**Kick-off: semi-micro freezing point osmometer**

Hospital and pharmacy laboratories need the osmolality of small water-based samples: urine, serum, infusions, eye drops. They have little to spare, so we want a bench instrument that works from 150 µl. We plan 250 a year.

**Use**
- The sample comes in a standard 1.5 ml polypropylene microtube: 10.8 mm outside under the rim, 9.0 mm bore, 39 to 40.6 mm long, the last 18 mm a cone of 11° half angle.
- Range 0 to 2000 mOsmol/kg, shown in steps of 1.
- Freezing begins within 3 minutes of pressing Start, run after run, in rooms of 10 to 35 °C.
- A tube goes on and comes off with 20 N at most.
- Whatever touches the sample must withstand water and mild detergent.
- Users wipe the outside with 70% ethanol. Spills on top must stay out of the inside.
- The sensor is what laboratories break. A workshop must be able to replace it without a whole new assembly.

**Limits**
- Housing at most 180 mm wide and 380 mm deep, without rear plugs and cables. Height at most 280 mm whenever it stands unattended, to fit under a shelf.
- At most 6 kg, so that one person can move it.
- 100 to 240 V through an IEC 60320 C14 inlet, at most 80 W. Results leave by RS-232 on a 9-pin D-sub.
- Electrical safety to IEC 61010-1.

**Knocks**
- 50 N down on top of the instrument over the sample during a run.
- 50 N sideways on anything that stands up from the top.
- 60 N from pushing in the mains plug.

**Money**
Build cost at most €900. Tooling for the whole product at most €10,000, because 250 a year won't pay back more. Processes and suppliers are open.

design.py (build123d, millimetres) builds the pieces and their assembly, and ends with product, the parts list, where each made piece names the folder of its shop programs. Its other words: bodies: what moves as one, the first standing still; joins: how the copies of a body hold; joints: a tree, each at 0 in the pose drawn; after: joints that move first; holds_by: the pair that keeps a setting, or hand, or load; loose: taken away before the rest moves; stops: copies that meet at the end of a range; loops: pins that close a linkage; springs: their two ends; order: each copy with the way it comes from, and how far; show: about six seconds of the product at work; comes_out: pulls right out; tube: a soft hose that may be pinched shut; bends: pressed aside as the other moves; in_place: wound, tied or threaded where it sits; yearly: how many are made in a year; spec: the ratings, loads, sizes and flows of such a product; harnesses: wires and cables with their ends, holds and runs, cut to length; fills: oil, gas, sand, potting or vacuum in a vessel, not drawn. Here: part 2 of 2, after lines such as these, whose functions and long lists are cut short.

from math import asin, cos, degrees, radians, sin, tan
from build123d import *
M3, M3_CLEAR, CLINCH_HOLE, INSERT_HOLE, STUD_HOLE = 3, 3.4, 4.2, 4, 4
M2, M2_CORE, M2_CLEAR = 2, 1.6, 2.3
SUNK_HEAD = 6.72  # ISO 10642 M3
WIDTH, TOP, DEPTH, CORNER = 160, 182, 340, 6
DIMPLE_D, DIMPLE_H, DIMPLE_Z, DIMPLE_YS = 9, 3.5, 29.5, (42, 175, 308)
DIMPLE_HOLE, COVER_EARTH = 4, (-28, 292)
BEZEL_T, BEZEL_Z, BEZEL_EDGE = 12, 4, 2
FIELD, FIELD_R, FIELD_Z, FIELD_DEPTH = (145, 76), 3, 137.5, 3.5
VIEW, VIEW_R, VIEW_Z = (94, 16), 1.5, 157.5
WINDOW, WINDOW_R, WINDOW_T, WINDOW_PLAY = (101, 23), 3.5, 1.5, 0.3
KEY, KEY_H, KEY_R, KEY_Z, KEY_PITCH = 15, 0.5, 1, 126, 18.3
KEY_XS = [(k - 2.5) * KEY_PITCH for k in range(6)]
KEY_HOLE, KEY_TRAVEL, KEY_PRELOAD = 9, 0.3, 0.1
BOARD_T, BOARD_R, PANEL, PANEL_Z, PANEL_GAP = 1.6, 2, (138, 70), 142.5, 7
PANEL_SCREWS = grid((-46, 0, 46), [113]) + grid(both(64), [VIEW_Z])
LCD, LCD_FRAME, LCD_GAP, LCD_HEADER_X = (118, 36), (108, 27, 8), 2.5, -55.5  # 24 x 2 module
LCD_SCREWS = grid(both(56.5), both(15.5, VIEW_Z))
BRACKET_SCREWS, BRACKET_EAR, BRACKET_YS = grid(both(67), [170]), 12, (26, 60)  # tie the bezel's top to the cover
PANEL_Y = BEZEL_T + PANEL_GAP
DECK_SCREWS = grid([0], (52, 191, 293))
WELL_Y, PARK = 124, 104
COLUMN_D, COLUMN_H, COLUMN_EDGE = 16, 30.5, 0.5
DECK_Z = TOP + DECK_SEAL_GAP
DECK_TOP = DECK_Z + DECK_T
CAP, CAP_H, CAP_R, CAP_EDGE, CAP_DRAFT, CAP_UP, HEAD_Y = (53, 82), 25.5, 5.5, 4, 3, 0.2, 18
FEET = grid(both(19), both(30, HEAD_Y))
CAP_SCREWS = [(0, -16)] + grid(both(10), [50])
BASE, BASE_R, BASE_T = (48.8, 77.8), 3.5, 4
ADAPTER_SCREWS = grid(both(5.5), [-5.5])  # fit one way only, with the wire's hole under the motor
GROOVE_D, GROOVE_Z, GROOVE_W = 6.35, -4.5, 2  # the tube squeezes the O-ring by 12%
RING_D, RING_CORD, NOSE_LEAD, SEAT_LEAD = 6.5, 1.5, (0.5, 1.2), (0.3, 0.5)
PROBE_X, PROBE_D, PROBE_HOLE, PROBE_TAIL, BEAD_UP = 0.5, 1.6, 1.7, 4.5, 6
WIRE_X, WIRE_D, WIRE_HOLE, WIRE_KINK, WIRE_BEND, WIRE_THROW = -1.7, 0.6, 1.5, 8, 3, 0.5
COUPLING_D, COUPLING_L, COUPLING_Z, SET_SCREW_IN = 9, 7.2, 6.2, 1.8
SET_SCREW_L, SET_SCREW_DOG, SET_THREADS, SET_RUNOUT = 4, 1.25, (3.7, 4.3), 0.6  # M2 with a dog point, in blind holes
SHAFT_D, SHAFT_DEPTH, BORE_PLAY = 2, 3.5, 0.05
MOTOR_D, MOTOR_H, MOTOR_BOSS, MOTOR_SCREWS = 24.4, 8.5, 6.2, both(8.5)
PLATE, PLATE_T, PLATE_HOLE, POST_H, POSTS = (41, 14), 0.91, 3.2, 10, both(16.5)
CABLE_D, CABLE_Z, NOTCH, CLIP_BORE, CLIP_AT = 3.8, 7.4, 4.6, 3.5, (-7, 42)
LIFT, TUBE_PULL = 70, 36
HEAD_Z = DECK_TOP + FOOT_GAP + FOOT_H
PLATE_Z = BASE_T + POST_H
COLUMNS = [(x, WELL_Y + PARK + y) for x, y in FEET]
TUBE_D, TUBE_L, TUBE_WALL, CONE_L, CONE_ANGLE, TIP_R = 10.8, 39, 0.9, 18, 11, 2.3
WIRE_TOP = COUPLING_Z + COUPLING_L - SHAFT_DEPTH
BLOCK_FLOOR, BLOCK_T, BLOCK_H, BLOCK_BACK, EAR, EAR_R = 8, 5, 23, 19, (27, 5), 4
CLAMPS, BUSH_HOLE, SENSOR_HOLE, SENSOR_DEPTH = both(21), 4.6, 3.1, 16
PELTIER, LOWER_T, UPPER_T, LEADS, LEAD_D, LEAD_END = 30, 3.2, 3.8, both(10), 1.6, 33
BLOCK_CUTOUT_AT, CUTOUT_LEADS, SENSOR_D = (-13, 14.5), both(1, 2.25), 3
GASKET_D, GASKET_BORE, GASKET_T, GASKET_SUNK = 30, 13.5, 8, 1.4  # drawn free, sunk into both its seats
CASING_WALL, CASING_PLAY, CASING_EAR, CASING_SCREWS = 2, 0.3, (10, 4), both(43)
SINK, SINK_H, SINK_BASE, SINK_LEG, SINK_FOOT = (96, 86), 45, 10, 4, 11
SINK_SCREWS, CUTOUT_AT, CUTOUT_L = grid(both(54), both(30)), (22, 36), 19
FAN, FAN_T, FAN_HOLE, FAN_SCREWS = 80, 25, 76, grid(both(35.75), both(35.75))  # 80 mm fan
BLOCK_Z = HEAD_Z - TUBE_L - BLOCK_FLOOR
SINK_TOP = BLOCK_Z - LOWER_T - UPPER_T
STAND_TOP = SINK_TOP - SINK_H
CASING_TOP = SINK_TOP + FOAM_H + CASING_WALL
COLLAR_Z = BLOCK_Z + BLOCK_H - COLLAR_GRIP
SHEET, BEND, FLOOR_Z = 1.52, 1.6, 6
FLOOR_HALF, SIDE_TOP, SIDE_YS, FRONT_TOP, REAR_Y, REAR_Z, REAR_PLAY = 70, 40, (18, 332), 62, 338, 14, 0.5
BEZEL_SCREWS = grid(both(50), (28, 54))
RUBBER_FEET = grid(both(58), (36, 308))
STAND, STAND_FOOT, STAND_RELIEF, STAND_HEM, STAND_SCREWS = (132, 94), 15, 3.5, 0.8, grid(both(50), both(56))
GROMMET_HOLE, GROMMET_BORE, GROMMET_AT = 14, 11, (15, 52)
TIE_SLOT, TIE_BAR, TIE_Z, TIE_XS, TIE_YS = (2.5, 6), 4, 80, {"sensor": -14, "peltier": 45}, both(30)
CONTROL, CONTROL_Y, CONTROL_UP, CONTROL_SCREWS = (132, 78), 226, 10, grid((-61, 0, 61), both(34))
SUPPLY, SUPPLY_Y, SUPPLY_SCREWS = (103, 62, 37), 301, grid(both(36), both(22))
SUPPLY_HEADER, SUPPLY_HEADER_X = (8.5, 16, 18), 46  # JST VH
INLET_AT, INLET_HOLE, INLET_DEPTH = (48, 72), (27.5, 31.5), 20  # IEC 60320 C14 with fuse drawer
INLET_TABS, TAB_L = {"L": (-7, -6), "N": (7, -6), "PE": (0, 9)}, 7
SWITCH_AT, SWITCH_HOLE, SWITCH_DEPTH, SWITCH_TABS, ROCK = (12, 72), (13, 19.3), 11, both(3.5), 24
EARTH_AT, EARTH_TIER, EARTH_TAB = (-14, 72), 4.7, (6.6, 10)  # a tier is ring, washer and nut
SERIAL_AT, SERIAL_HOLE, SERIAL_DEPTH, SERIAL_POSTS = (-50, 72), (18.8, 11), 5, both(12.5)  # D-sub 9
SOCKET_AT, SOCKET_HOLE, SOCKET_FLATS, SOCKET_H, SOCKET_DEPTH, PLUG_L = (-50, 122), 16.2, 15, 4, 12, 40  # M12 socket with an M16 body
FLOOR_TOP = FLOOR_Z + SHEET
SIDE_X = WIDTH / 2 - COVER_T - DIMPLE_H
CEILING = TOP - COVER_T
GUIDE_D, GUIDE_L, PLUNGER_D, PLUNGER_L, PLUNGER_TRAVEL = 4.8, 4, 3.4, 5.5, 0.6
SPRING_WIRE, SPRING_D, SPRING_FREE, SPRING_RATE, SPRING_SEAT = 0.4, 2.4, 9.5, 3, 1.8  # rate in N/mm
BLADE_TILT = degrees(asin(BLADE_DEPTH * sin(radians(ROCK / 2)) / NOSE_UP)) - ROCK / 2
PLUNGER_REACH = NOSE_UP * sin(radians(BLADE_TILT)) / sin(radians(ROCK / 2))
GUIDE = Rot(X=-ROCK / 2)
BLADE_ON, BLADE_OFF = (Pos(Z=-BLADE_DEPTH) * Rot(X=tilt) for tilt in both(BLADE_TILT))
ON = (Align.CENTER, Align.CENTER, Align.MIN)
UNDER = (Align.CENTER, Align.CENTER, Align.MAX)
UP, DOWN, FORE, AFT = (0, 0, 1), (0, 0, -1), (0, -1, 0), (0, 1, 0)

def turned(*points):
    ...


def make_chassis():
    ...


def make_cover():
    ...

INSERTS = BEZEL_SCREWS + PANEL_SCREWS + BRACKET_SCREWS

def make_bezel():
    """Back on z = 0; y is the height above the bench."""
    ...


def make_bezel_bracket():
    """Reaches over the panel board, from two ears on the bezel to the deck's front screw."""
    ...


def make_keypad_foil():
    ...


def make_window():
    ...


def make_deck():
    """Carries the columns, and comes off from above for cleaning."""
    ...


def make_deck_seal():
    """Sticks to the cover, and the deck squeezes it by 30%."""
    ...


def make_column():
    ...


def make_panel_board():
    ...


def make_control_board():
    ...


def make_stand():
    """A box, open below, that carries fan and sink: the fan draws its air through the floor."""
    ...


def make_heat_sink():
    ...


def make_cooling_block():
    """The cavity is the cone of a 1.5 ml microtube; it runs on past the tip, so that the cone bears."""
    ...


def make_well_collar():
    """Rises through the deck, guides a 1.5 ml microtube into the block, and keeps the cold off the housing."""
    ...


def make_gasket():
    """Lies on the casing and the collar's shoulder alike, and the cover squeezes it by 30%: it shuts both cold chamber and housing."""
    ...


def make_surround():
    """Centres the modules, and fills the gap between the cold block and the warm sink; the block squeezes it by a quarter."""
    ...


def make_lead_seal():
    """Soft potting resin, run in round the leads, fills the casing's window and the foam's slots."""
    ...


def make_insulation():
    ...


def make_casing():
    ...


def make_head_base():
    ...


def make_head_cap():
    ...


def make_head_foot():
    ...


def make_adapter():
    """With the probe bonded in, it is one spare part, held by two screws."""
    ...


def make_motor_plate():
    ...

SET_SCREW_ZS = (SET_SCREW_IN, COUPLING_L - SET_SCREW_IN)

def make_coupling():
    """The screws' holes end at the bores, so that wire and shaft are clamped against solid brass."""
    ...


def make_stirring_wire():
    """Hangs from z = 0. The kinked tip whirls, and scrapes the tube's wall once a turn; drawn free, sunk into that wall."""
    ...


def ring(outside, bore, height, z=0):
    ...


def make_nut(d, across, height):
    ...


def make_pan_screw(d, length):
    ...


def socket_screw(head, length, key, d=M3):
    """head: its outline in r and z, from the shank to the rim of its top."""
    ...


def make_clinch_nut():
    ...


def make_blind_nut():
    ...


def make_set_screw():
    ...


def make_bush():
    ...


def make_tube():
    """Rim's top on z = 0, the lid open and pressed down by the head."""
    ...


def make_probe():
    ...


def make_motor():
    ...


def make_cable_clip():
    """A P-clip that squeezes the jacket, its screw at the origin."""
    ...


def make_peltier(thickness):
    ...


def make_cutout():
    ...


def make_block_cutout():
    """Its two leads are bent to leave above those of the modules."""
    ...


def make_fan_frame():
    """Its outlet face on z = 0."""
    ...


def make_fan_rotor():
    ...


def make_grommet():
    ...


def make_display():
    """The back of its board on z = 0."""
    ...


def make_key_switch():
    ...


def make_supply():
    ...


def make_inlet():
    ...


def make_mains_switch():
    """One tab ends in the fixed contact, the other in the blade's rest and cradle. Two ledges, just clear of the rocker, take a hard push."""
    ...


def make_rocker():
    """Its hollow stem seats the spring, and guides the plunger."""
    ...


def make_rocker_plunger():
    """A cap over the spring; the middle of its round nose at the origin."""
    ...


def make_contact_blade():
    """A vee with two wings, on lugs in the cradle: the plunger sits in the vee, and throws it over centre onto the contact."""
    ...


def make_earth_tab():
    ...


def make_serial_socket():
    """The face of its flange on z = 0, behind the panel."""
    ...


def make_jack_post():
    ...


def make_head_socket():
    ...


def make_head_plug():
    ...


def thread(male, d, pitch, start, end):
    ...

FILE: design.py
def at(x, y, z, way=UP):
    """Puts a part's z axis along this way; across the bench, its y axis stays upright."""
    return Plane((x, y, z), x_dir=(0, 1, 0) if way[0] else (-way[1] or 1, 0, 0), z_dir=way).location


def well(x, y, z, way=UP):
    return at(x, WELL_Y + y, z, way)


def head(x, y, z, way=UP):
    return well(x, y, HEAD_Z + z, way)


def rear(place, out=0, way=AFT):
    return at(place[0], REAR_Y + out, place[1], way)


def in_guide(z):
    return rear(SWITCH_AT) * GUIDE * Pos(Z=z)


PLUNGER_AT, BLADE_AT = in_guide(-PLUNGER_REACH), rear(SWITCH_AT) * BLADE_OFF
KEY_Y = FIELD_DEPTH - KEY_H - KEY_PRELOAD  # the stem lifts the foil a little, so that the key has no play
LCD_Y = PANEL_Y - LCD_GAP
CONTROL_Z = FLOOR_Z + CONTROL_UP
CLAMP_Z = BLOCK_Z + BLOCK_T + 1
DISCS_H = 1.1  # two disc springs, 1.4 high when free, put 0.8 MPa on the modules; drawn as one ring

if __name__ == "__main__":
    clinch, insert = make_clinch_nut(), ring(INSERT_HOLE, M3, 4, -4)
    short, middle = make_pan_screw(3, 6), make_pan_screw(3, 10)
    button = socket_screw([(1.5, 0), (2.85, 0), (2.85, 0.3), (2.4, 1), (1.3, 1.65)], 6, 2)
    sunk, long_sunk = (socket_screw([(1.5, -1.86), (SUNK_HEAD / 2, 0)], length, 2) for length in (8, 10))
    clamp_screw = socket_screw([(1.5, 0), (2.75, 0), (2.75, 3)], 20, 2.5)
    column, foot = make_column(), make_head_foot()
    stem = turned((0, 2), (1.75, 2), (1.75, 4), (1.5, PANEL_Y - KEY_Y), (0, PANEL_Y - KEY_Y))
    earth_seats = [rear(EARTH_AT, -SHEET - 1 - tier, FORE) for tier in (0, EARTH_TIER)] + [at(*COVER_EARTH, CEILING - 0.8, DOWN)]
    assembly = Compound(children=[
        Location() * make_chassis(),  # Chassis-1
        *[at(s * (SIDE_X - SHEET), y, DIMPLE_Z, (-s, 0, 0)) * clinch for s in (-1, 1) for y in DIMPLE_YS],  # Side nut
        *[at(x, CONTROL_Y + y, FLOOR_Z) * ring(CLINCH_HOLE, M3, CONTROL_UP) for x, y in CONTROL_SCREWS],  # Standoff
        rear(EARTH_AT, 0, FORE) * Cylinder(2, 12, align=ON),  # Earth stud-1
        *[seat * ring(9, 4.3, 0.5) for seat in earth_seats],  # Earth spring washer
        *[seat * Pos(Z=0.5) * make_nut(4, 7, 3.2) for seat in earth_seats],  # Earth nut
        *[at(x, y, FLOOR_Z) * Cone(8.4, 10, FLOOR_Z, align=UNDER) for x, y in RUBBER_FEET],  # Rubber foot
        rear(INLET_AT) * make_inlet(),  # Mains inlet-1
        rear(SWITCH_AT) * make_mains_switch(),  # Mains switch-1
        rear(SWITCH_AT) * make_rocker(),  # Rocker-1
        PLUNGER_AT * ring(SPRING_D, SPRING_D - 2 * SPRING_WIRE, PLUNGER_REACH + SPRING_SEAT),  # Rocker spring-1
        PLUNGER_AT * make_rocker_plunger(),  # Rocker plunger-1
        BLADE_AT * make_contact_blade(),  # Contact blade-1
        rear(SERIAL_AT, -SHEET) * make_serial_socket(),  # Serial socket-1
        *[rear(SERIAL_AT) * Pos(x, 0) * make_jack_post() for x in SERIAL_POSTS],  # Jack post
        *[rear(SERIAL_AT, -SHEET - 1, FORE) * Pos(x, 0) * Rot(Z=30) * make_nut(M3, 5.5, 2.4) for x in SERIAL_POSTS],  # Jack nut
        rear(SOCKET_AT) * make_head_socket(),  # Head socket-1
        rear(SOCKET_AT, -SHEET, FORE) * make_nut(16, 19, 3),  # Socket nut-1
        rear(SOCKET_AT, SOCKET_H) * make_head_plug(),  # Head plug-1
        at(0, SUPPLY_Y, FLOOR_TOP) * make_supply(),  # Power supply-1
        *[at(x, SUPPLY_Y + y, FLOOR_Z, DOWN) * short for x, y in SUPPLY_SCREWS],  # Supply screw
        at(0, CONTROL_Y, CONTROL_Z) * make_control_board(),  # Control board-1
        *[at(x, CONTROL_Y + y, CONTROL_Z + BOARD_T) * short for x, y in CONTROL_SCREWS],  # Board screw
        well(0, 0, 0) * make_stand(),  # Cooler stand-1
        *[well(x, y, FLOOR_TOP + SHEET) * clinch for x, y in STAND_SCREWS],  # Stand nut
        *[well(x, y, FLOOR_Z, DOWN) * short for x, y in STAND_SCREWS],  # Stand screw
        well(GROMMET_AT[0], STAND[1] / 2, GROMMET_AT[1], FORE) * make_grommet(),  # Grommet-1
        well(0, 0, STAND_TOP - SHEET) * make_fan_frame(),  # Fan-1
        well(0, 0, STAND_TOP - SHEET) * make_fan_rotor(),  # Fan rotor-1
        *[well(x, y, STAND_TOP) * clinch for x, y in FAN_SCREWS],  # Fan nut
        *[well(x, y, STAND_TOP - SHEET - FAN_T, DOWN) * make_pan_screw(3, 30) for x, y in FAN_SCREWS],  # Fan screw, thread lock
        well(0, 0, SINK_TOP) * make_heat_sink(),  # Heat sink-1
        *[well(x, y, STAND_TOP - SHEET, DOWN) * clinch for x, y in SINK_SCREWS],  # Sink nut
        *[well(x, y, STAND_TOP + SINK_LEG) * middle for x, y in SINK_SCREWS],  # Sink screw
        well(0, 0, SINK_TOP) * make_surround(),  # Foam surround-1
        well(0, 0, SINK_TOP) * make_peltier(LOWER_T),  # Lower Peltier module-1
        well(0, 0, SINK_TOP + LOWER_T) * make_peltier(UPPER_T),  # Upper Peltier module-1
        well(0, 0, BLOCK_Z) * make_cooling_block(),  # Cooling block-1
        *[well(x, 0, BLOCK_Z + BLOCK_T) * make_bush() for x in CLAMPS],  # Insulating bush
        *[well(x, 0, CLAMP_Z) * ring(7, 3.2, 0.5) for x in CLAMPS],  # Clamp washer
        *[well(x, 0, CLAMP_Z + 0.5) * ring(8, 3.2, DISCS_H) for x in CLAMPS],  # Clamp spring washer
        *[well(x, 0, CLAMP_Z + 0.5 + DISCS_H) * clamp_screw for x in CLAMPS],  # Clamp screw, thread lock
        well(0, LEAD_END, BLOCK_Z + BLOCK_T / 2, FORE) * Cylinder(SENSOR_D / 2, LEAD_END - BLOCK_BACK + SENSOR_DEPTH, align=ON),  # Block sensor-1
        well(*BLOCK_CUTOUT_AT, BLOCK_Z + BLOCK_T) * make_block_cutout(),  # Block cut-out-1
        well(*CUTOUT_AT, SINK_TOP) * make_cutout(),  # Thermal cut-out-1
        *[well(*place, z + 1) * make_pan_screw(3, 5) for place, z in ((CUTOUT_AT, SINK_TOP), (BLOCK_CUTOUT_AT, BLOCK_Z + BLOCK_T))],  # Cut-out screw
        well(0, 0, COLLAR_Z) * make_well_collar(),  # Well collar-1
        well(0, 0, CASING_TOP - GASKET_SUNK) * make_gasket(),  # Gasket-1
        well(0, 0, SINK_TOP) * make_insulation(),  # Insulation-1
        well(0, 0, SINK_TOP) * make_casing(),  # Casing-1
        *[well(x, 0, SINK_TOP + CASING_EAR[1]) * middle for x in CASING_SCREWS],  # Casing screw
        well(0, 0, SINK_TOP) * make_lead_seal(),  # Lead seal-1
        at(0, BEZEL_T, 0, FORE) * make_bezel(),  # Bezel-1
        *[at(x, BEZEL_T, z, AFT) * insert for x, z in INSERTS],  # Insert
        *[at(x, BEZEL_T + SHEET, z, AFT) * short for x, z in BEZEL_SCREWS + BRACKET_SCREWS],  # Bezel screw
        Location() * make_bezel_bracket(),  # Bezel bracket-1
        at(0, FIELD_DEPTH + WINDOW_T, VIEW_Z, FORE) * make_window(),  # Window-1
        at(0, FIELD_DEPTH, FIELD_Z, FORE) * make_keypad_foil(),  # Keypad foil-1
        at(0, PANEL_Y, PANEL_Z, AFT) * make_panel_board(),  # Panel board-1
        *[at(x, BEZEL_T, z, AFT) * ring(6, 3.2, PANEL_GAP) for x, z in PANEL_SCREWS],  # Panel spacer
        *[at(x, PANEL_Y + BOARD_T, z, AFT) * make_pan_screw(3, 12) for x, z in PANEL_SCREWS],  # Panel screw
        at(0, LCD_Y, VIEW_Z, FORE) * make_display(),  # Display-1
        *[at(x, LCD_Y, z, AFT) * ring(5, 2.7, LCD_GAP) for x, z in LCD_SCREWS],  # Display spacer
        *[at(x, LCD_Y - BOARD_T, z, FORE) * make_pan_screw(2.5, 8) for x, z in LCD_SCREWS],  # Display screw
        *[at(x, PANEL_Y + BOARD_T, z, AFT) * make_nut(2.5, 5, 2) for x, z in LCD_SCREWS],  # Display nut
        *[at(x, PANEL_Y, KEY_Z, FORE) * make_key_switch() for x in KEY_XS],  # Key switch
        *[at(x, PANEL_Y, KEY_Z, FORE) * stem for x in KEY_XS],  # Key stem
        Location() * make_cover(),  # Cover-1
        at(*COVER_EARTH, TOP, DOWN) * Cylinder(2, 10, align=ON),  # Cover stud-1
        at(*COVER_EARTH, CEILING, DOWN) * make_earth_tab(),  # Earth tab-1
        *[at(s * (WIDTH / 2 - DIMPLE_H), y, DIMPLE_Z, (s, 0, 0)) * button for s in (-1, 1) for y in DIMPLE_YS],  # Cover screw
        at(0, 0, TOP) * make_deck_seal(),  # Deck seal-1
        at(0, 0, DECK_Z) * make_deck(),  # Deck plate-1
        *[at(x, y, z, DOWN) * make_blind_nut() for (x, y), z in zip(DECK_SCREWS, (CEILING - SHEET, CEILING, CEILING - SHEET))],  # Deck nut
        *[at(x, y, DECK_TOP) * sunk for x, y in DECK_SCREWS],  # Deck screw
        *[at(x, y, DECK_TOP) * column for x, y in COLUMNS],  # Parking column
        *[at(x, y, DECK_Z, DOWN) * long_sunk for x, y in COLUMNS],  # Column screw
        head(0, 0, 0) * make_head_base(),  # Head base-1
        head(0, 0, CAP_UP) * make_head_cap(),  # Head cap-1
        *[head(x, y, 0, DOWN) * make_pan_screw(2.9, 13) for x, y in CAP_SCREWS],  # Cap screw
        *[head(x, y, 0) * foot for x, y in FEET],  # Head foot
        *[head(x, y, BASE_T) * middle for x, y in FEET],  # Foot screw
        head(0, 0, 0) * make_adapter(),  # Tube adapter-1
        *[head(x, y, BASE_T) * make_pan_screw(2, 4) for x, y in ADAPTER_SCREWS],  # Adapter screw, thread lock
        head(0, 0, GROOVE_Z) * Torus((RING_D + RING_CORD) / 2, RING_CORD / 2),  # O-ring-1
        head(PROBE_X, 0, 0) * make_probe(),  # Thermistor probe-1
        *[head(WIRE_X + x, 0, BASE_T) * ring(6, 3.2, POST_H) for x in POSTS],  # Motor spacer
        head(WIRE_X, 0, PLATE_Z) * make_motor_plate(),  # Motor plate-1
        *[head(WIRE_X + x, 0, PLATE_Z + PLATE_T) * make_pan_screw(3, 14) for x in POSTS],  # Plate screw, thread lock
        head(WIRE_X, 0, PLATE_Z + PLATE_T) * make_motor(),  # Motor-1
        head(WIRE_X, 0, WIRE_TOP + 0.2) * Cylinder(SHAFT_D / 2, 10.8, align=ON),  # Motor shaft-1
        *[head(WIRE_X + x, 0, PLATE_Z, DOWN) * make_pan_screw(2, 3) for x in MOTOR_SCREWS],  # Motor screw, thread lock
        head(WIRE_X, 0, COUPLING_Z) * make_coupling(),  # Coupling-1
        *[head(WIRE_X, -d / 2 - SET_SCREW_L, COUPLING_Z + z, FORE) * make_set_screw() for d, z in zip((WIRE_D, SHAFT_D), SET_SCREW_ZS)],  # Set screw, thread lock
        head(WIRE_X, 0, WIRE_TOP) * make_stirring_wire(),  # Stirring wire-1
        head(*CLIP_AT, BASE_T) * make_cable_clip(),  # Cable clip-1
        head(*CLIP_AT, BASE_T + 2) * short,  # Clip screw-1
        head(0, 0, 0) * Rot(Z=15) * make_tube(),  # Sample tube-1
    ])


# ---------------------------------------------------------------- product

def made(material, finish, **more):
    return {"material": material, "finish": finish, **more}


def unit(name, finish, material, grams, **more):
    return {"bought": name, "finish": finish, "material": material, "grams": grams, **more}


def each(name, first, last=None):
    """Copies 1 to first, or first to last."""
    return [f"{name}-{k}" for k in (range(first, last + 1) if last else range(1, first + 1))]


def joined(copies, to, how):
    return [[copy, to, how] for copy in copies]


def put(copies, way=UP, travel=30, **more):
    return {"put": copies if isinstance(copies, list) else [copies], "from": way, "travel": travel, **more}


def group(name, first, *steps):
    return {"group": name, "steps": [{"put": [first]}, *steps]}


MADE = {
    "Chassis": made("galvanised steel DX51D", "zinc steel"),
    "Cover": made("steel DC01", "#f4f4f2 paint"),
    "Bezel": made("ABS", "#f4f4f2 paint"),
    "Bezel bracket": made("galvanised steel DX51D", "zinc steel"),
    "Keypad foil": made("PET", "#f4f4f2 plastic", flexible=True),
    "Window": made("PET", "clear"),
    "Deck plate": made("aluminium 5052-H32", "#141414 anodised"),
    "Deck seal": made("foam", "black foam"),
    "Parking column": made("acetal (POM)", "black plastic"),
    "Panel board": made("FR4", "green plastic"),
    "Control board": made("FR4", "green plastic"),  # without the firmware that holds -16 C and starts the ice at -8 C
    "Cooler stand": made("galvanised steel DX51D", "zinc steel"),
    "Heat sink": made("aluminium 6063-T6", "aluminium"),
    "Cooling block": made("aluminium 6061-T6", "aluminium"),
    "Well collar": made("acetal (POM)", "black plastic"),
    "Gasket": made("foam", "black foam"),
    "Foam surround": made("foam", "black foam"),
    "Insulation": made("foam", "grey foam"),  # rigid, closed-cell
    "Casing": made("PA12", "grey plastic"),
    "Lead seal": made("cast polyurethane", "black rubber"),
    "Head base": made("aluminium 6061-T6", "#141414 anodised"),
    "Head cap": made("ABS", "#f4f4f2 plastic"),
    "Head foot": made("acetal (POM)", "black plastic"),
    "Tube adapter": made("stainless steel 316", "stainless steel"),
    "Motor plate": made("stainless steel 304", "stainless steel"),
    "Coupling": made("brass C360", "brass"),
    "Stirring wire": made("stainless spring steel 301", "stainless steel", flexible=True),
}
STANDARD = {
    "ISO7045 M3x5": ["Cut-out screw"], "ISO7045 M3x6": ["Supply screw", "Board screw", "Stand screw", "Bezel screw", "Clip screw"],
    "ISO7045 M3x10": ["Sink screw", "Casing screw", "Foot screw"],
    "ISO7045 M3x12": ["Panel screw"], "ISO7045 M3x14": ["Plate screw, thread lock"], "ISO7045 M3x30": ["Fan screw, thread lock"],
    "ISO7045 M2.5x8": ["Display screw"], "ISO7045 M2x3": ["Motor screw, thread lock"], "ISO7045 M2x4": ["Adapter screw, thread lock"], "TAPPING 2.9x13": ["Cap screw"],
    "ISO4032 M2.5": ["Display nut"], "ISO4032 M3": ["Jack nut"], "ISO4032 M4": ["Earth nut"],
    "ISO7089 M3": ["Clamp washer"], "DIN137 M4": ["Earth spring washer"],
    "CLINCH M3": ["Side nut", "Stand nut", "Fan nut", "Sink nut"],
    "STANDOFF M3x10": ["Standoff"], "STUD M4x12": ["Earth stud"], "STUD M4x10": ["Cover stud"], "INSERT M3x4": ["Insert"], "FOOT 20x6": ["Rubber foot"],
}
SWITCH = f"rocker switch 250 V 6 A, snap-in 19 x 13, with coil spring of {SPRING_RATE} N/mm, free length {SPRING_FREE}"
FAN_UNIT = "fan 80 x 25, 12 V 2 W"
TACT, MOTOR = "tact switch 6 x 6 x 16, 2.6 N", "flat DC motor 24 x 8.5, 5 V 0.4 W, with varistor suppression"
BOUGHT = {
    **{name: {"bought": size, "finish": "stainless steel", "material": "stainless steel 304"} for name, size in (
        ("Cover screw", "ISO7380 M3x6"), ("Deck screw", "ISO10642 M3x8"), ("Column screw", "ISO10642 M3x10"), ("Clamp screw, thread lock", "ISO4762 M3x20"))},
    "Set screw, thread lock": unit("dog point set screw ISO 4028 M2x4", "stainless steel", "stainless steel 304", 0.06,
                                   threads=[thread(True, M2, 0.4, [0, 0, 0], [0, 0, SET_SCREW_DOG - SET_SCREW_L])]),
    "Deck nut": unit("blind self-clinching nut M3", "zinc steel", "steel", 0.9, threads=[thread(False, M3, 0.5, [0, 0, -0.9], [0, 0, 5.5])]),
    "Mains inlet": unit("IEC C14 inlet with fuse T2A 250 V, snap-in", "black plastic", "PA6 V0", 18),  # its loose mains cord is left out
    "Mains switch": unit(SWITCH, "black plastic", "PA6 V0", 4), "Rocker": unit(SWITCH, "black plastic", "PA6 V0", 1),
    "Rocker spring": unit(SWITCH, "steel", "spring steel", 0.08), "Rocker plunger": unit(SWITCH, "white plastic", "PA6 V0", 0.04),
    "Contact blade": unit(SWITCH, "silver", "brass", 0.2),
    "Earth tab": unit("blade terminal 4.8 x 0.8, 90 degrees, for M4", "nickel", "brass", 0.7),
    "Serial socket": unit("D-sub 9 socket, solder cups", "nickel", "steel", 7),
    "Jack post": unit("D-sub jack post, M3 stud", "nickel", "brass", 1, threads=[thread(True, 3, 0.5, [0, 0, 0], [0, 0, -6])]),
    "Head socket": unit("M12 5-pole panel socket, M16 body", "nickel", "brass", 18,
                        threads=[thread(True, 16, 1.5, [0, 0, 0], [0, 0, -12]), thread(False, 12, 1, [0, 0, 4], [0, 0, -5])]),
    "Socket nut": unit("lock nut M16x1.5", "nickel", "brass", 3, threads=[thread(False, 16, 1.5, [0, 0, 0], [0, 0, 3])]),
    "Head plug": unit("M12 5-pole cable plug", "black plastic", "PA6", 18, threads=[thread(True, 12, 1, [0, 0, 0], [0, 0, -8])]),
    "Power supply": unit("enclosed power supply 100-240 V to 12 V 65 W", "aluminium", "aluminium", 240,
                         threads=[thread(False, 3, 0.5, [x, y, 0], [x, y, 6]) for x, y in SUPPLY_SCREWS]),
    "Grommet": unit("grommet 14 x 11", "black rubber", "rubber", 1),
    "Fan": unit(FAN_UNIT, "black plastic", "PBT-GF30", 55), "Fan rotor": unit(FAN_UNIT, "black plastic", "PBT-GF30", 30),
    # Thermal paste lies on each face of the modules, and isn't drawn
    "Lower Peltier module": unit("Peltier module 30 x 30 x 3.2, 127 couples, 15.4 V 6 A, edge-sealed", "white ceramic", "alumina", 14),
    "Upper Peltier module": unit("Peltier module 30 x 30 x 3.8, 71 couples, 8.5 V 6 A, edge-sealed", "white ceramic", "alumina", 13),
    "Clamp spring washer": unit("pair of disc springs 8 x 3.2 x 0.5", "stainless steel", "stainless spring steel 301", 0.3),
    "Insulating bush": unit("shoulder bush M3 x 5", "beige plastic", "PEEK", 0.2),
    "Block sensor": unit("NTC sensor 10k, sheath 3 x 30", "stainless steel", "stainless steel 304", 2),
    "Thermal cut-out": unit("bimetal thermostat cut-out 70 C 5 A, with lug", "white plastic", "PBT-GF30", 3),
    "Block cut-out": unit("bimetal thermostat cut-out 60 C 5 A, with lug", "white plastic", "PBT-GF30", 3),
    "Display": unit("LCD module 24 x 2 with LED backlight, 5 V 0.3 W", "#86b300 plastic", "glass", 55),
    "Panel spacer": unit("spacer 6 x 3.2 x 7", "white plastic", "PA6", 0.2),
    "Display spacer": unit("spacer 5 x 2.7 x 2.5", "white plastic", "PA6", 0.1),
    "Motor spacer": unit("spacer 6 x 3.2 x 10", "nickel", "brass", 1.7),
    "Key switch": unit(TACT, "black plastic", "PA6", 0.3), "Key stem": unit(TACT, "black plastic", "PA6", 0.1),
    "O-ring": {"bought": "ORING 6.5x1.5", "material": "rubber NBR"},
    "Thermistor probe": unit("glass NTC thermistor probe 10k, 1.6 x 37", "amber glass", "glass", 0.3),
    "Motor": unit(MOTOR, "zinc steel", "steel", 15, threads=[thread(False, 2, 0.4, [x, 0, 0], [x, 0, 2.5]) for x in MOTOR_SCREWS]),
    "Motor shaft": unit(MOTOR, "steel", "steel", 0.3),
    "Cable clip": unit("P-clip 3.5", "black plastic", "PA6", 0.4),
    "Sample tube": unit("microtube 1.5 ml, 9.0 bore, 39 long", "#c9ccce plastic", "PP medical", 1, prop=True),
}
KEYS = ["start", "vib", "left", "right", "up", "down"]
LEFT, RIGHT = (-1, 0, 0), (1, 0, 0)


def end(on, by, place, out, **more):
    return {"on": on, "by": by, "at": place, "out": out, **more}


def header(ref):
    return {"board": "Control board-1", "ref": ref}


def leg_tie(name, bundle):
    return {"tie": "Cooler stand-1", "at": [TIE_XS[name], LEG_Y + bundle / 2, TIE_Z], "along": UP}


def straight(a, b, size, amps, nets, pins=None):
    """Wires from the pins of a, in turn, to the same pins of b or to those named; nets: name and colour of each."""
    return [[net, f"{a}.{k}", f"{b}.{pins[k - 1] if pins else k}", f"{size} {colour}", amps] for k, (net, colour) in enumerate(nets, 1)]


LEG_Y, LEAD_Y, HEADER_Z = WELL_Y + STAND[1] / 2, WELL_Y + LEAD_END, FLOOR_TOP + SUPPLY_HEADER[2]
INLET_PINS = {name: [INLET_AT[0] - x, REAR_Y - INLET_DEPTH - TAB_L, INLET_AT[1] + z] for name, (x, z) in INLET_TABS.items()}
HEAD_CORES = [("PROBE", "white"), ("GND", "grey"), ("+5V", "red"), ("MOTOR", "violet")]
HARNESSES = [
    {"name": "Mains", "after": "Supply screw-4",
     "ends": {**{name: end("Mains inlet-1", "spade 4.8", INLET_PINS[name], FORE) for name in ("L", "N")},
              **{name: end("Mains switch-1", "spade 4.8", [SWITCH_AT[0], REAR_Y - SWITCH_DEPTH - TAB_L, SWITCH_AT[1] + z], FORE) for name, z in zip(("out", "in"), SWITCH_TABS)},
              "supply": end("Power supply-1", "JST VH 3", [SUPPLY_HEADER_X, SUPPLY_Y, HEADER_Z], UP, row=AFT)},
     "holds": {"y": {"at": [34, 278, 66], "along": LEFT}, "pair": {"at": [14, 290, 72], "along": AFT}},  # a spade that slips off hangs by its neighbour
     "runs": [["pair", 20, "in"], ["pair", 20, "out"], *[{"via": via, "cover": "sleeve"} for via in (["L", 35, "y"], ["N", 25, "y"], ["y", 28, "pair"], ["supply", 50, "y"])]],
     "wires": [["L", "L.1", "in.1", "0.75 mm2 brown", 1], ["L1", "out.1", "supply.1", "0.75 mm2 brown", 1], ["N", "N.1", "supply.3", "0.75 mm2 blue", 1]]},
    {"name": "Earth", "after": "Supply screw-4",
     "ends": {"inlet": end("Mains inlet-1", "spade 4.8", INLET_PINS["PE"], FORE),
              "stud": end("Earth stud-1", "ring M4", [EARTH_AT[0], REAR_Y - SHEET, EARTH_AT[1]], UP, row=FORE)},
     "runs": [["inlet", 130, [30, 285, 98], [0, 315, 105], "stud"]],
     "wires": [["PE", "inlet.1", "stud.1", "0.75 mm2 green-yellow"]]},
    {"name": "Cover earth", "after": "Earth nut-1",
     "ends": {"stud": end("Earth stud-1", "ring M4", [EARTH_AT[0], REAR_Y - SHEET - EARTH_TIER, EARTH_AT[1]], (-0.6, 0, 0.8), row=FORE),
              "cover": end("Earth tab-1", "spade 4.8", [COVER_EARTH[0], COVER_EARTH[1] - EARTH_TAB[0], CEILING - EARTH_TAB[1]], DOWN)},
     "runs": [["stud", 320, [-28, 315, 115], [5, 290, 120], [25, 250, 120], [0, 220, 120], [-28, 245, 125], [-28, 280, 140], "cover"]],  # long enough to lift the cover clear
     "wires": [["PE", "stud.1", "cover.1", "0.75 mm2 green-yellow"]]},
    {"name": "Supply", "after": "Board screw-6",
     "ends": {"board": header("J1"), "supply": end("Power supply-1", "JST VH 2", [-SUPPLY_HEADER_X, SUPPLY_Y, HEADER_Z], UP, row=AFT)},
     "runs": [{"via": ["board", 115, [5, 262, 55], [-38, 292, 58], "supply"], "cover": "sleeve"}],
     "wires": straight("board", "supply", "AWG20", 4.2, [("VIN", "red"), ("GND", "black")])},
    {"name": "Serial", "after": "Board screw-6",
     "ends": {"board": header("J7"), "port": end("Serial socket-1", "solder", [SERIAL_AT[0], REAR_Y - SHEET - SERIAL_DEPTH, SERIAL_AT[1]], FORE, row=RIGHT, pitch=2.77)},
     "runs": [["board", 120, [-30, 262, 66], [-48, 305, 73], "port"]],
     "wires": straight("board", "port", "AWG26", 0.01, [("RS_TX", "yellow"), ("RS_RX", "green"), ("GND", "black")], (2, 3, 5))},
    {"name": "Head socket", "after": "Board screw-6",
     "ends": {"board": header("J6"), "socket": end("Head socket-1", "solder", [SOCKET_AT[0], REAR_Y - SOCKET_DEPTH, SOCKET_AT[1]], FORE, row=RIGHT, pitch=2)},
     "runs": [{"via": ["board", 150, [-52, 262, 85], [-50, 300, 120], "socket"], "cover": "twisted"}],
     "wires": straight("board", "socket", "AWG26", 0.1, [*HEAD_CORES, ("GND", "black")])},
    {"name": "Fan", "after": "Stand screw-4",
     "ends": {"board": header("J3"), "fan": end("Fan-1", "lead", [GROMMET_AT[0] + 12, WELL_Y + FAN / 2 - 5, STAND_TOP - SHEET - FAN_T], DOWN, row=RIGHT)},
     "runs": [["board", 80, [GROMMET_AT[0], LEG_Y + 8, GROMMET_AT[1]], [GROMMET_AT[0], LEG_Y - 6, GROMMET_AT[1]], "fan"]],
     "wires": straight("board", "fan", "AWG26", 0.17, [("+12V", "red"), ("GND", "black")])},
    {"name": "Peltier", "after": "Stand screw-4",
     "ends": {"board": header("J2"),
              **{name: end(f"{name.title()} Peltier module-1", "lead", [0, LEAD_Y, z], AFT, row=RIGHT, pitch=2 * LEADS[1])
                 for name, z in (("lower", SINK_TOP + LOWER_T / 2), ("upper", BLOCK_Z - UPPER_T / 2))},
              "cutout": end("Thermal cut-out-1", "lead", [CUTOUT_AT[0] + CUTOUT_L, WELL_Y + CUTOUT_AT[1], SINK_TOP + 2.5], RIGHT, row=AFT, pitch=3),
              "block": end("Block cut-out-1", "lead", [LEADS[1], LEAD_Y, BLOCK_Z + BLOCK_T + sum(CUTOUT_LEADS) / 2], AFT, row=UP, pitch=2),
              "splice": {"by": "splice", "at": [36, 192, 100], "along": UP}},
     "holds": {"tie": leg_tie("peltier", 5.4), "y": {"at": [30, 186, 118], "along": UP}},
     "runs": [{"via": ["board", 80, "tie", 48, "y"], "cover": "ties"},
              ["y", 65, [8, 182, 146], "lower"], ["y", 70, [8, 182, 151], "upper"], ["y", 65, [56, 172, 138], "cutout"],
              ["y", 80, [18, 184, 158], "block"], ["y", 22, "splice"]],
     "wires": [[net, a, b, f"AWG20 PTFE {colour}", 3.7] for net, a, b, colour in (  # both modules and both cut-outs lie in series
         ("TEC_B", "board.1", "lower.1", "red"), ("LINK1", "board.2", "lower.2", "black"), ("LINK1", "board.3", "upper.1", "red"), ("LINK2", "board.4", "upper.2", "black"),
         ("LINK2", "board.5", "cutout.1", "white"), ("LINK3", "cutout.2", "splice.1", "white"), ("LINK3", "splice.1", "block.1", "white"), ("TEC_A", "board.6", "block.2", "white"))]},
    {"name": "Block sensor", "after": "Stand screw-4",
     "ends": {"board": header("J4"), "sensor": end("Block sensor-1", "lead", [0, LEAD_Y, BLOCK_Z + BLOCK_T / 2], AFT, row=RIGHT)},
     "holds": {"tie": leg_tie("sensor", 2)},
     "runs": [{"via": ["board", 65, "tie", 115, [-20, 184, 135], [-6, 178, 158], "sensor"], "cover": "twisted"}],
     "wires": straight("board", "sensor", "AWG28", 0.001, [("BLOCK", "white"), ("GND", "black")])},

    {"name": "Panel", "after": "Stand screw-4",
     "ends": {"board": header("J5"), "panel": {"board": "Panel board-1", "ref": "J1"}},
     "holds": {name: {"tie": "Cooler stand-1", "at": [-STAND[0] / 2 - 1.3, WELL_Y + y, TIE_Z], "along": FORE} for name, y in zip(("front", "back"), TIE_YS)},
     "runs": [["board", 90, [-62, 190, 68], "back", 65, "front", 100, "panel"]],
     "wires": straight("board", "panel", "AWG26", 0.07, [("+5V", "red"), ("GND", "black"), ("SDA", "yellow"), ("SCL", "green")])},
    {"name": "Head cable", "after": "Cable clip-1",  # its slack hangs behind the housing
     "ends": {"plug": end("Head socket-1", "M12 5", [SOCKET_AT[0], REAR_Y + SOCKET_H + PLUG_L, SOCKET_AT[1]], AFT, drawn="Head plug-1", after="Head plug-1"),
              "jacket": {"on": "Head base-1", "by": "strip", "at": [0, WELL_Y + CLIP_AT[1] - 10, HEAD_Z + CABLE_Z], "along": FORE},
              "probe": end("Thermistor probe-1", "solder", [PROBE_X, WELL_Y + PROBE_TAIL, HEAD_Z + BASE_T + 1], AFT, row=RIGHT, pitch=1.2),
              "motor": end("Motor-1", "solder", [WIRE_X, WELL_Y + MOTOR_D / 2, HEAD_Z + PLATE_Z + 4], AFT, row=RIGHT, pitch=3)},
     "holds": {"clip": {"by": "Cable clip-1", "at": [0, WELL_Y + CLIP_AT[1], HEAD_Z + CABLE_Z], "along": FORE}},
     "runs": [["plug", 560, [-48, 410, 115], [-45, 450, 70], [-80, 470, 35], [-110, 440, 70], [-80, 385, 160], [-35, 335, 186], [-5, 280, 188], [0, 240, 190], "clip", 10, "jacket"],
              ["jacket", 26, "probe"], ["jacket", 25, "motor"]],
     "cables": [{"kind": "4x0.08 screened cable", "d": CABLE_D, "from": "plug", "to": "jacket",  # the screen is earthed at the plug only
                 "cores": [[net, str(k), str(k), colour, 0.1] for k, (net, colour) in enumerate([*HEAD_CORES, ("GND", "screen")], 1)]}],
     "wires": [[net, f"jacket.{k}", to, f"AWG28 {colour}", 0.1]
               for k, ((net, colour), to) in enumerate(zip(HEAD_CORES, ("probe.1", "probe.2", "motor.1", "motor.2")), 1)]},
]


def act(name, joint, start, to, grip, place, hold, by, curve, source="worked"):
    return {"act": name, "joint": joint, "from": start, "to": to, "grip": grip, "at": place, "hold": hold, "by": by, "curve": curve, "source": source}


CAP_SIDE, TUBE_SIDE = [CAP[0] / 2 - 0.6, WELL_Y + HEAD_Y, HEAD_Z + CAP_H / 2], [TUBE_D / 2, WELL_Y, HEAD_Z - 15]
TUBE_GRIP, TOGGLE = [["O-ring-1", "Sample tube-1"]], ["Rocker plunger-1", "Contact blade-1"]
ACTS = [  # forces in N
    act("switch on", "power", 0, ROCK, "Rocker-1", [SWITCH_AT[0], REAR_Y + 4.9, SWITCH_AT[1] - 6], "Chassis-1", ["Rocker spring-1", TOGGLE, "grease"],
        [[0, 4.9], [4, 3.2], [8, 1.9], [12, 0.8], [16, -0.2], [20, -1.1], [ROCK, -1.9]]),
    act("lift", "lift", 0, LIFT, "Head cap-1", CAP_SIDE, "Chassis-1", [], [[0, 1.1], [LIFT, 1.1]]),
    act("pull tube off", "tube", 0, TUBE_PULL, "Sample tube-1", TUBE_SIDE, "Head cap-1", TUBE_GRIP, [[0, 0], [0.2, 12], [1, 10], [4.5, 10], [5.5, 0], [TUBE_PULL, 0]]),
    act("push tube on", "tube", TUBE_PULL, 0, "Sample tube-1", TUBE_SIDE, "Head cap-1", TUBE_GRIP, [[TUBE_PULL, 0], [5.5, 0], [4.8, 13], [4, 10], [0, 10]]),
    act("lower head into the well", "lift", LIFT, 0, "Head cap-1", CAP_SIDE, "Chassis-1", [], [[LIFT, -1.1], [0, -1.1]]),
    act("key press", "start switch", 0, KEY_TRAVEL, "Key stem-1", [KEY_XS[0], KEY_Y, KEY_Z], "Chassis-1", ["the switch's snap dome", "the foil over the stem"],
        [[0, 0], [0.15, 3], [0.25, 1.8], [KEY_TRAVEL, 3.5]], "guessed from the switch's rating"),
]

product = {
    "name": "Semi-micro freezing point osmometer",
    "yearly": 250,
    "pieces": {**{name: {"folder": name.lower().replace(" ", "_"), **piece} for name, piece in MADE.items()},
               **{name: {"bought": size} for size, names in STANDARD.items() for name in names}, **BOUGHT},
    "bodies": {
        "frame": ["Chassis-1"],
        "head": ["Head base-1", "Head cap-1", *each("Cap screw", 3), *each("Head foot", 4), *each("Foot screw", 4), "Tube adapter-1", *each("Adapter screw, thread lock", 2), "O-ring-1",
                 "Thermistor probe-1", *each("Motor spacer", 2), "Motor plate-1", *each("Plate screw, thread lock", 2), "Motor-1", *each("Motor screw, thread lock", 2),
                 "Cable clip-1", "Clip screw-1"],
        "stirrer": ["Motor shaft-1", "Coupling-1", *each("Set screw, thread lock", 2), "Stirring wire-1"],
        "tube": ["Sample tube-1"], "rotor": ["Fan rotor-1"], "rocker": ["Rocker-1", "Rocker spring-1"], "plunger": ["Rocker plunger-1"], "blade": ["Contact blade-1"],
        **{f"{key} stem": [copy] for key, copy in zip(KEYS, each("Key stem", 6))},
    },
    "joins": [
        *joined([*each("Side nut", 6), *each("Standoff", 6), "Earth stud-1", "Deck nut-3"], "Chassis-1", "press"),
        *joined([*each("Stand nut", 4), *each("Fan nut", 4), *each("Sink nut", 4)], "Cooler stand-1", "press"),
        *joined(["Deck nut-2", "Cover stud-1"], "Cover-1", "press"), ["Deck nut-1", "Bezel bracket-1", "press"],
        ["Deck seal-1", "Cover-1", "glue"],
        *joined(each("Insert", 11), "Bezel-1", "press"),  # knurled, and melted in
        *joined(each("Rubber foot", 4), "Chassis-1", "glue"),
        *joined(["Mains inlet-1", "Mains switch-1"], "Chassis-1", "snap"),
        *joined(["Window-1", "Keypad foil-1"], "Bezel-1", "glue"), ["Keypad foil-1", "Window-1", "glue"],
        *joined([*each("Key switch", 6), "Display-1"], "Panel board-1", "solder"),
        ["Grommet-1", "Cooler stand-1", "snap"],
        ["Foam surround-1", "Heat sink-1", "glue"],
        ["Casing-1", "Heat sink-1", "glue"],  # bedded all round on a bead of the lead seal's resin
        ["Lead seal-1", "Casing-1", "glue"], ["Lead seal-1", "Heat sink-1", "glue"],
        ["Gasket-1", "Casing-1", "glue"],
        ["Block sensor-1", "Cooling block-1", "glue"],
        ["Well collar-1", "Cooling block-1", "press"],
        ["Thermistor probe-1", "Tube adapter-1", "glue"],
    ],
    "joints": [
        # Once out of the well, the head is free in the hand, and is parked on the columns
        {"name": "lift", "type": "slide", "on": "frame", "moves": "head", "at": [0, WELL_Y, HEAD_Z], "axis": UP, "range": [0, LIFT], "loose": True},
        {"name": "tube", "type": "slide", "on": "head", "moves": "tube", "at": [0, WELL_Y, HEAD_Z], "axis": DOWN, "range": [0, TUBE_PULL],
         "after": {"lift": LIFT}, "comes_out": True, "holds_by": ["O-ring-1", "Sample tube-1"]},
        {"name": "stir", "type": "hinge", "on": "head", "moves": "stirrer", "at": [WIRE_X, WELL_Y, HEAD_Z + PLATE_Z], "axis": UP},
        {"name": "fan", "type": "hinge", "on": "frame", "moves": "rotor", "at": [0, WELL_Y, STAND_TOP - 10], "axis": UP},
        {"name": "power", "type": "hinge", "on": "frame", "moves": "rocker", "at": [SWITCH_AT[0], REAR_Y, SWITCH_AT[1]], "axis": LEFT,
         "range": [0, ROCK], "holds_by": TOGGLE},
        {"name": "plunger", "type": "slide", "on": "rocker", "moves": "plunger", "at": in_guide(-GUIDE_L / 2).position, "axis": PLUNGER_AT.z_axis.direction, "range": [0, PLUNGER_TRAVEL]},
        {"name": "contact", "type": "hinge", "on": "frame", "moves": "blade", "at": BLADE_AT.position, "axis": RIGHT, "range": [0, 2 * BLADE_TILT]},
        *[{"name": f"{key} switch", "type": "slide", "on": "frame", "moves": f"{key} stem", "at": [x, PANEL_Y - 3, KEY_Z], "axis": AFT,
           "range": [0, KEY_TRAVEL]} for key, x in zip(KEYS, KEY_XS)],
    ],
    "stops": [{"joint": "power", "at": angle, "between": ["Contact blade-1", "Mains switch-1"]} for angle in (0, ROCK)],
    "loops": [{"between": ["plunger", "blade"], "type": "ball", "at": PLUNGER_AT.position, "axis": RIGHT}],  # the spring keeps the plunger's nose in the vee
    "springs": [{"copy": "Rocker spring-1", "from": ["rocker", in_guide(SPRING_SEAT).position], "to": ["plunger", PLUNGER_AT.position]}],
    "bends": [["Stirring wire-1", "Sample tube-1"],
              *[["Keypad foil-1", stem] for stem in each("Key stem", 6)]],  # the finger bends the foil, and that pushes the stem
    "harnesses": HARNESSES,
    "fills": [{"in": "Sample tube-1", "of": "water", "litres": 0.00015}],
    "spec": {
        "size": [WIDTH, None, round(HEAD_Z + CAP_UP + CAP_H)], "grams": 5000, "volts": 230, "watts": 70,
        "mates": [["Well collar-1", "tube 1.5 hole"]],
        "wetted": ["Sample tube-1", "Thermistor probe-1", "Stirring wire-1"], "meets": ["water", "ethanol"], "range_c": [-18, 35],
        "loads": [{"on": "Head cap-1", "newtons": 50, "way": DOWN, "at": [0, WELL_Y, HEAD_Z + CAP_H]},
                  {"on": "Parking column-1", "newtons": 50, "way": RIGHT, "at": [*COLUMNS[0], DECK_TOP + COLUMN_H - 2]},
                  {"on": "Mains inlet-1", "newtons": 60, "way": FORE, "at": [INLET_AT[0], REAR_Y, INLET_AT[1]]}],
        "acts": ACTS,
    },
    "order": [
        {"put": ["Chassis-1"]},
        put(each("Side nut", 3), RIGHT, 10), put(each("Side nut", 4, 6), LEFT, 10), put(each("Standoff", 6), DOWN), put("Earth stud-1", AFT), put("Deck nut-3", DOWN),
        put(each("Rubber foot", 4), DOWN), put("Mains inlet-1", AFT, 40), put(["Mains switch-1", "Rocker-1", "Rocker spring-1", "Rocker plunger-1", "Contact blade-1"], AFT),
        put("Serial socket-1", FORE), put(each("Jack post", 2), AFT), put(each("Jack nut", 2), FORE),
        put("Head socket-1", AFT), put("Socket nut-1", FORE),
        put("Power supply-1", path=[[0, 0, 10], [0, -50, 0], [0, 0, 180]]), put(each("Supply screw", 4), DOWN),
        put("Earth spring washer-1", FORE), put("Earth nut-1", FORE), put("Earth spring washer-2", FORE), put("Earth nut-2", FORE),
        put("Control board-1", UP, 180), put(each("Board screw", 6)),
        group("panel", "Panel board-1",
              put(each("Key switch", 6) + each("Key stem", 6), FORE), put(each("Display spacer", 4), FORE), put("Display-1", FORE),
              put(each("Display screw", 4), FORE), put(each("Display nut", 4), AFT)),
        group("bracket", "Bezel bracket-1", put("Deck nut-1", DOWN)),
        group("front", "Bezel-1",
              put(each("Insert", 11), AFT), put("Window-1", FORE), put("Keypad foil-1", FORE),
              put("@bracket", AFT), put(each("Bezel screw", 5, 6), AFT, 15),
              put(each("Panel spacer", 5), AFT), put("@panel", path=[[0, 18, 0], [0, 0, -90]]), put(each("Panel screw", 5), AFT)),
        put("@front", FORE, 40), put(each("Bezel screw", 4), path=[[0, 70, 0], [0, 0, 180]]),
        group("cooler", "Cooler stand-1",
              put(each("Stand nut", 4) + each("Fan nut", 4)), put(each("Sink nut", 4), DOWN), put("Grommet-1", AFT),
              put(["Fan-1", "Fan rotor-1"], DOWN, 100), put(each("Fan screw, thread lock", 4), DOWN, 40),
              put("Heat sink-1"), put(each("Sink screw", 4), UP, 50),
              put("Foam surround-1"), put("Lower Peltier module-1"), put("Upper Peltier module-1"), put("Cooling block-1"),
              put(each("Insulating bush", 2)), put(each("Clamp washer", 2)), put(each("Clamp spring washer", 2)), put(each("Clamp screw, thread lock", 2), UP, 40),
              put("Block sensor-1", AFT, 45), put("Well collar-1"), put(["Thermal cut-out-1", "Block cut-out-1"]), put(each("Cut-out screw", 2)),
              put("Insulation-1", UP, 45), put("Casing-1", UP, 45), put(each("Casing screw", 2), UP, 45),
              {"put": ["Lead seal-1"], "in_place": "poured"}, put("Gasket-1")),
        put("@cooler", UP, 180), put(each("Stand screw", 4), DOWN),
        group("hood", "Cover-1",
              put("Deck nut-2", DOWN), put("Cover stud-1"), put("Earth tab-1", DOWN), put("Earth spring washer-3", DOWN), put("Earth nut-3", DOWN), put("Deck seal-1")),
        group("deck", "Deck plate-1", put(each("Parking column", 4)), put(each("Column screw", 4), DOWN)),
        put("@hood", UP, 190), put("@deck"), put(each("Deck screw", 3)), put(each("Cover screw", 3), LEFT), put(each("Cover screw", 4, 6), RIGHT),
        group("drive", "Motor plate-1",
              put(["Motor-1", "Motor shaft-1"]), put(each("Motor screw, thread lock", 2), DOWN), put("Coupling-1", DOWN), put("Set screw, thread lock-2", FORE)),
        group("probe", "Tube adapter-1", put("Thermistor probe-1", UP, 45), put("O-ring-1", DOWN, 40)),
        group("measuring head", "Head base-1",
              put("@probe", DOWN), put(each("Adapter screw, thread lock", 2)),
              put(each("Head foot", 4), DOWN), put(each("Foot screw", 4)),
              put(each("Motor spacer", 2)), put("@drive"), put(each("Plate screw, thread lock", 2)),
              put("Stirring wire-1", DOWN, 50), put("Set screw, thread lock-1", FORE), put("Cable clip-1"), put("Clip screw-1"),
              put("Head cap-1"), put(each("Cap screw", 3), DOWN), put("Sample tube-1", DOWN, 45)),
        put("@measuring head", UP, LIFT), put("Head plug-1", AFT),
    ],
    "show": [
        {"move": {"power": ROCK}, "seconds": 0.2}, {"light": True, "seconds": 0.2}, {"move": {"lift": LIFT}, "seconds": 1.1}, {"move": {"tube": TUBE_PULL}, "seconds": 0.9},
        {"move": {"tube": 0}, "seconds": 0.9}, {"move": {"stir": 1080}, "seconds": 0.8, "steady": True}, {"move": {"lift": 0}, "seconds": 1.2},
        {"move": {"start switch": KEY_TRAVEL}, "seconds": 0.2}, {"move": {"start switch": 0}, "seconds": 0.2},
        {"move": {"stir": 2160, "fan": 1440}, "seconds": 0.8, "steady": True},
    ],
}
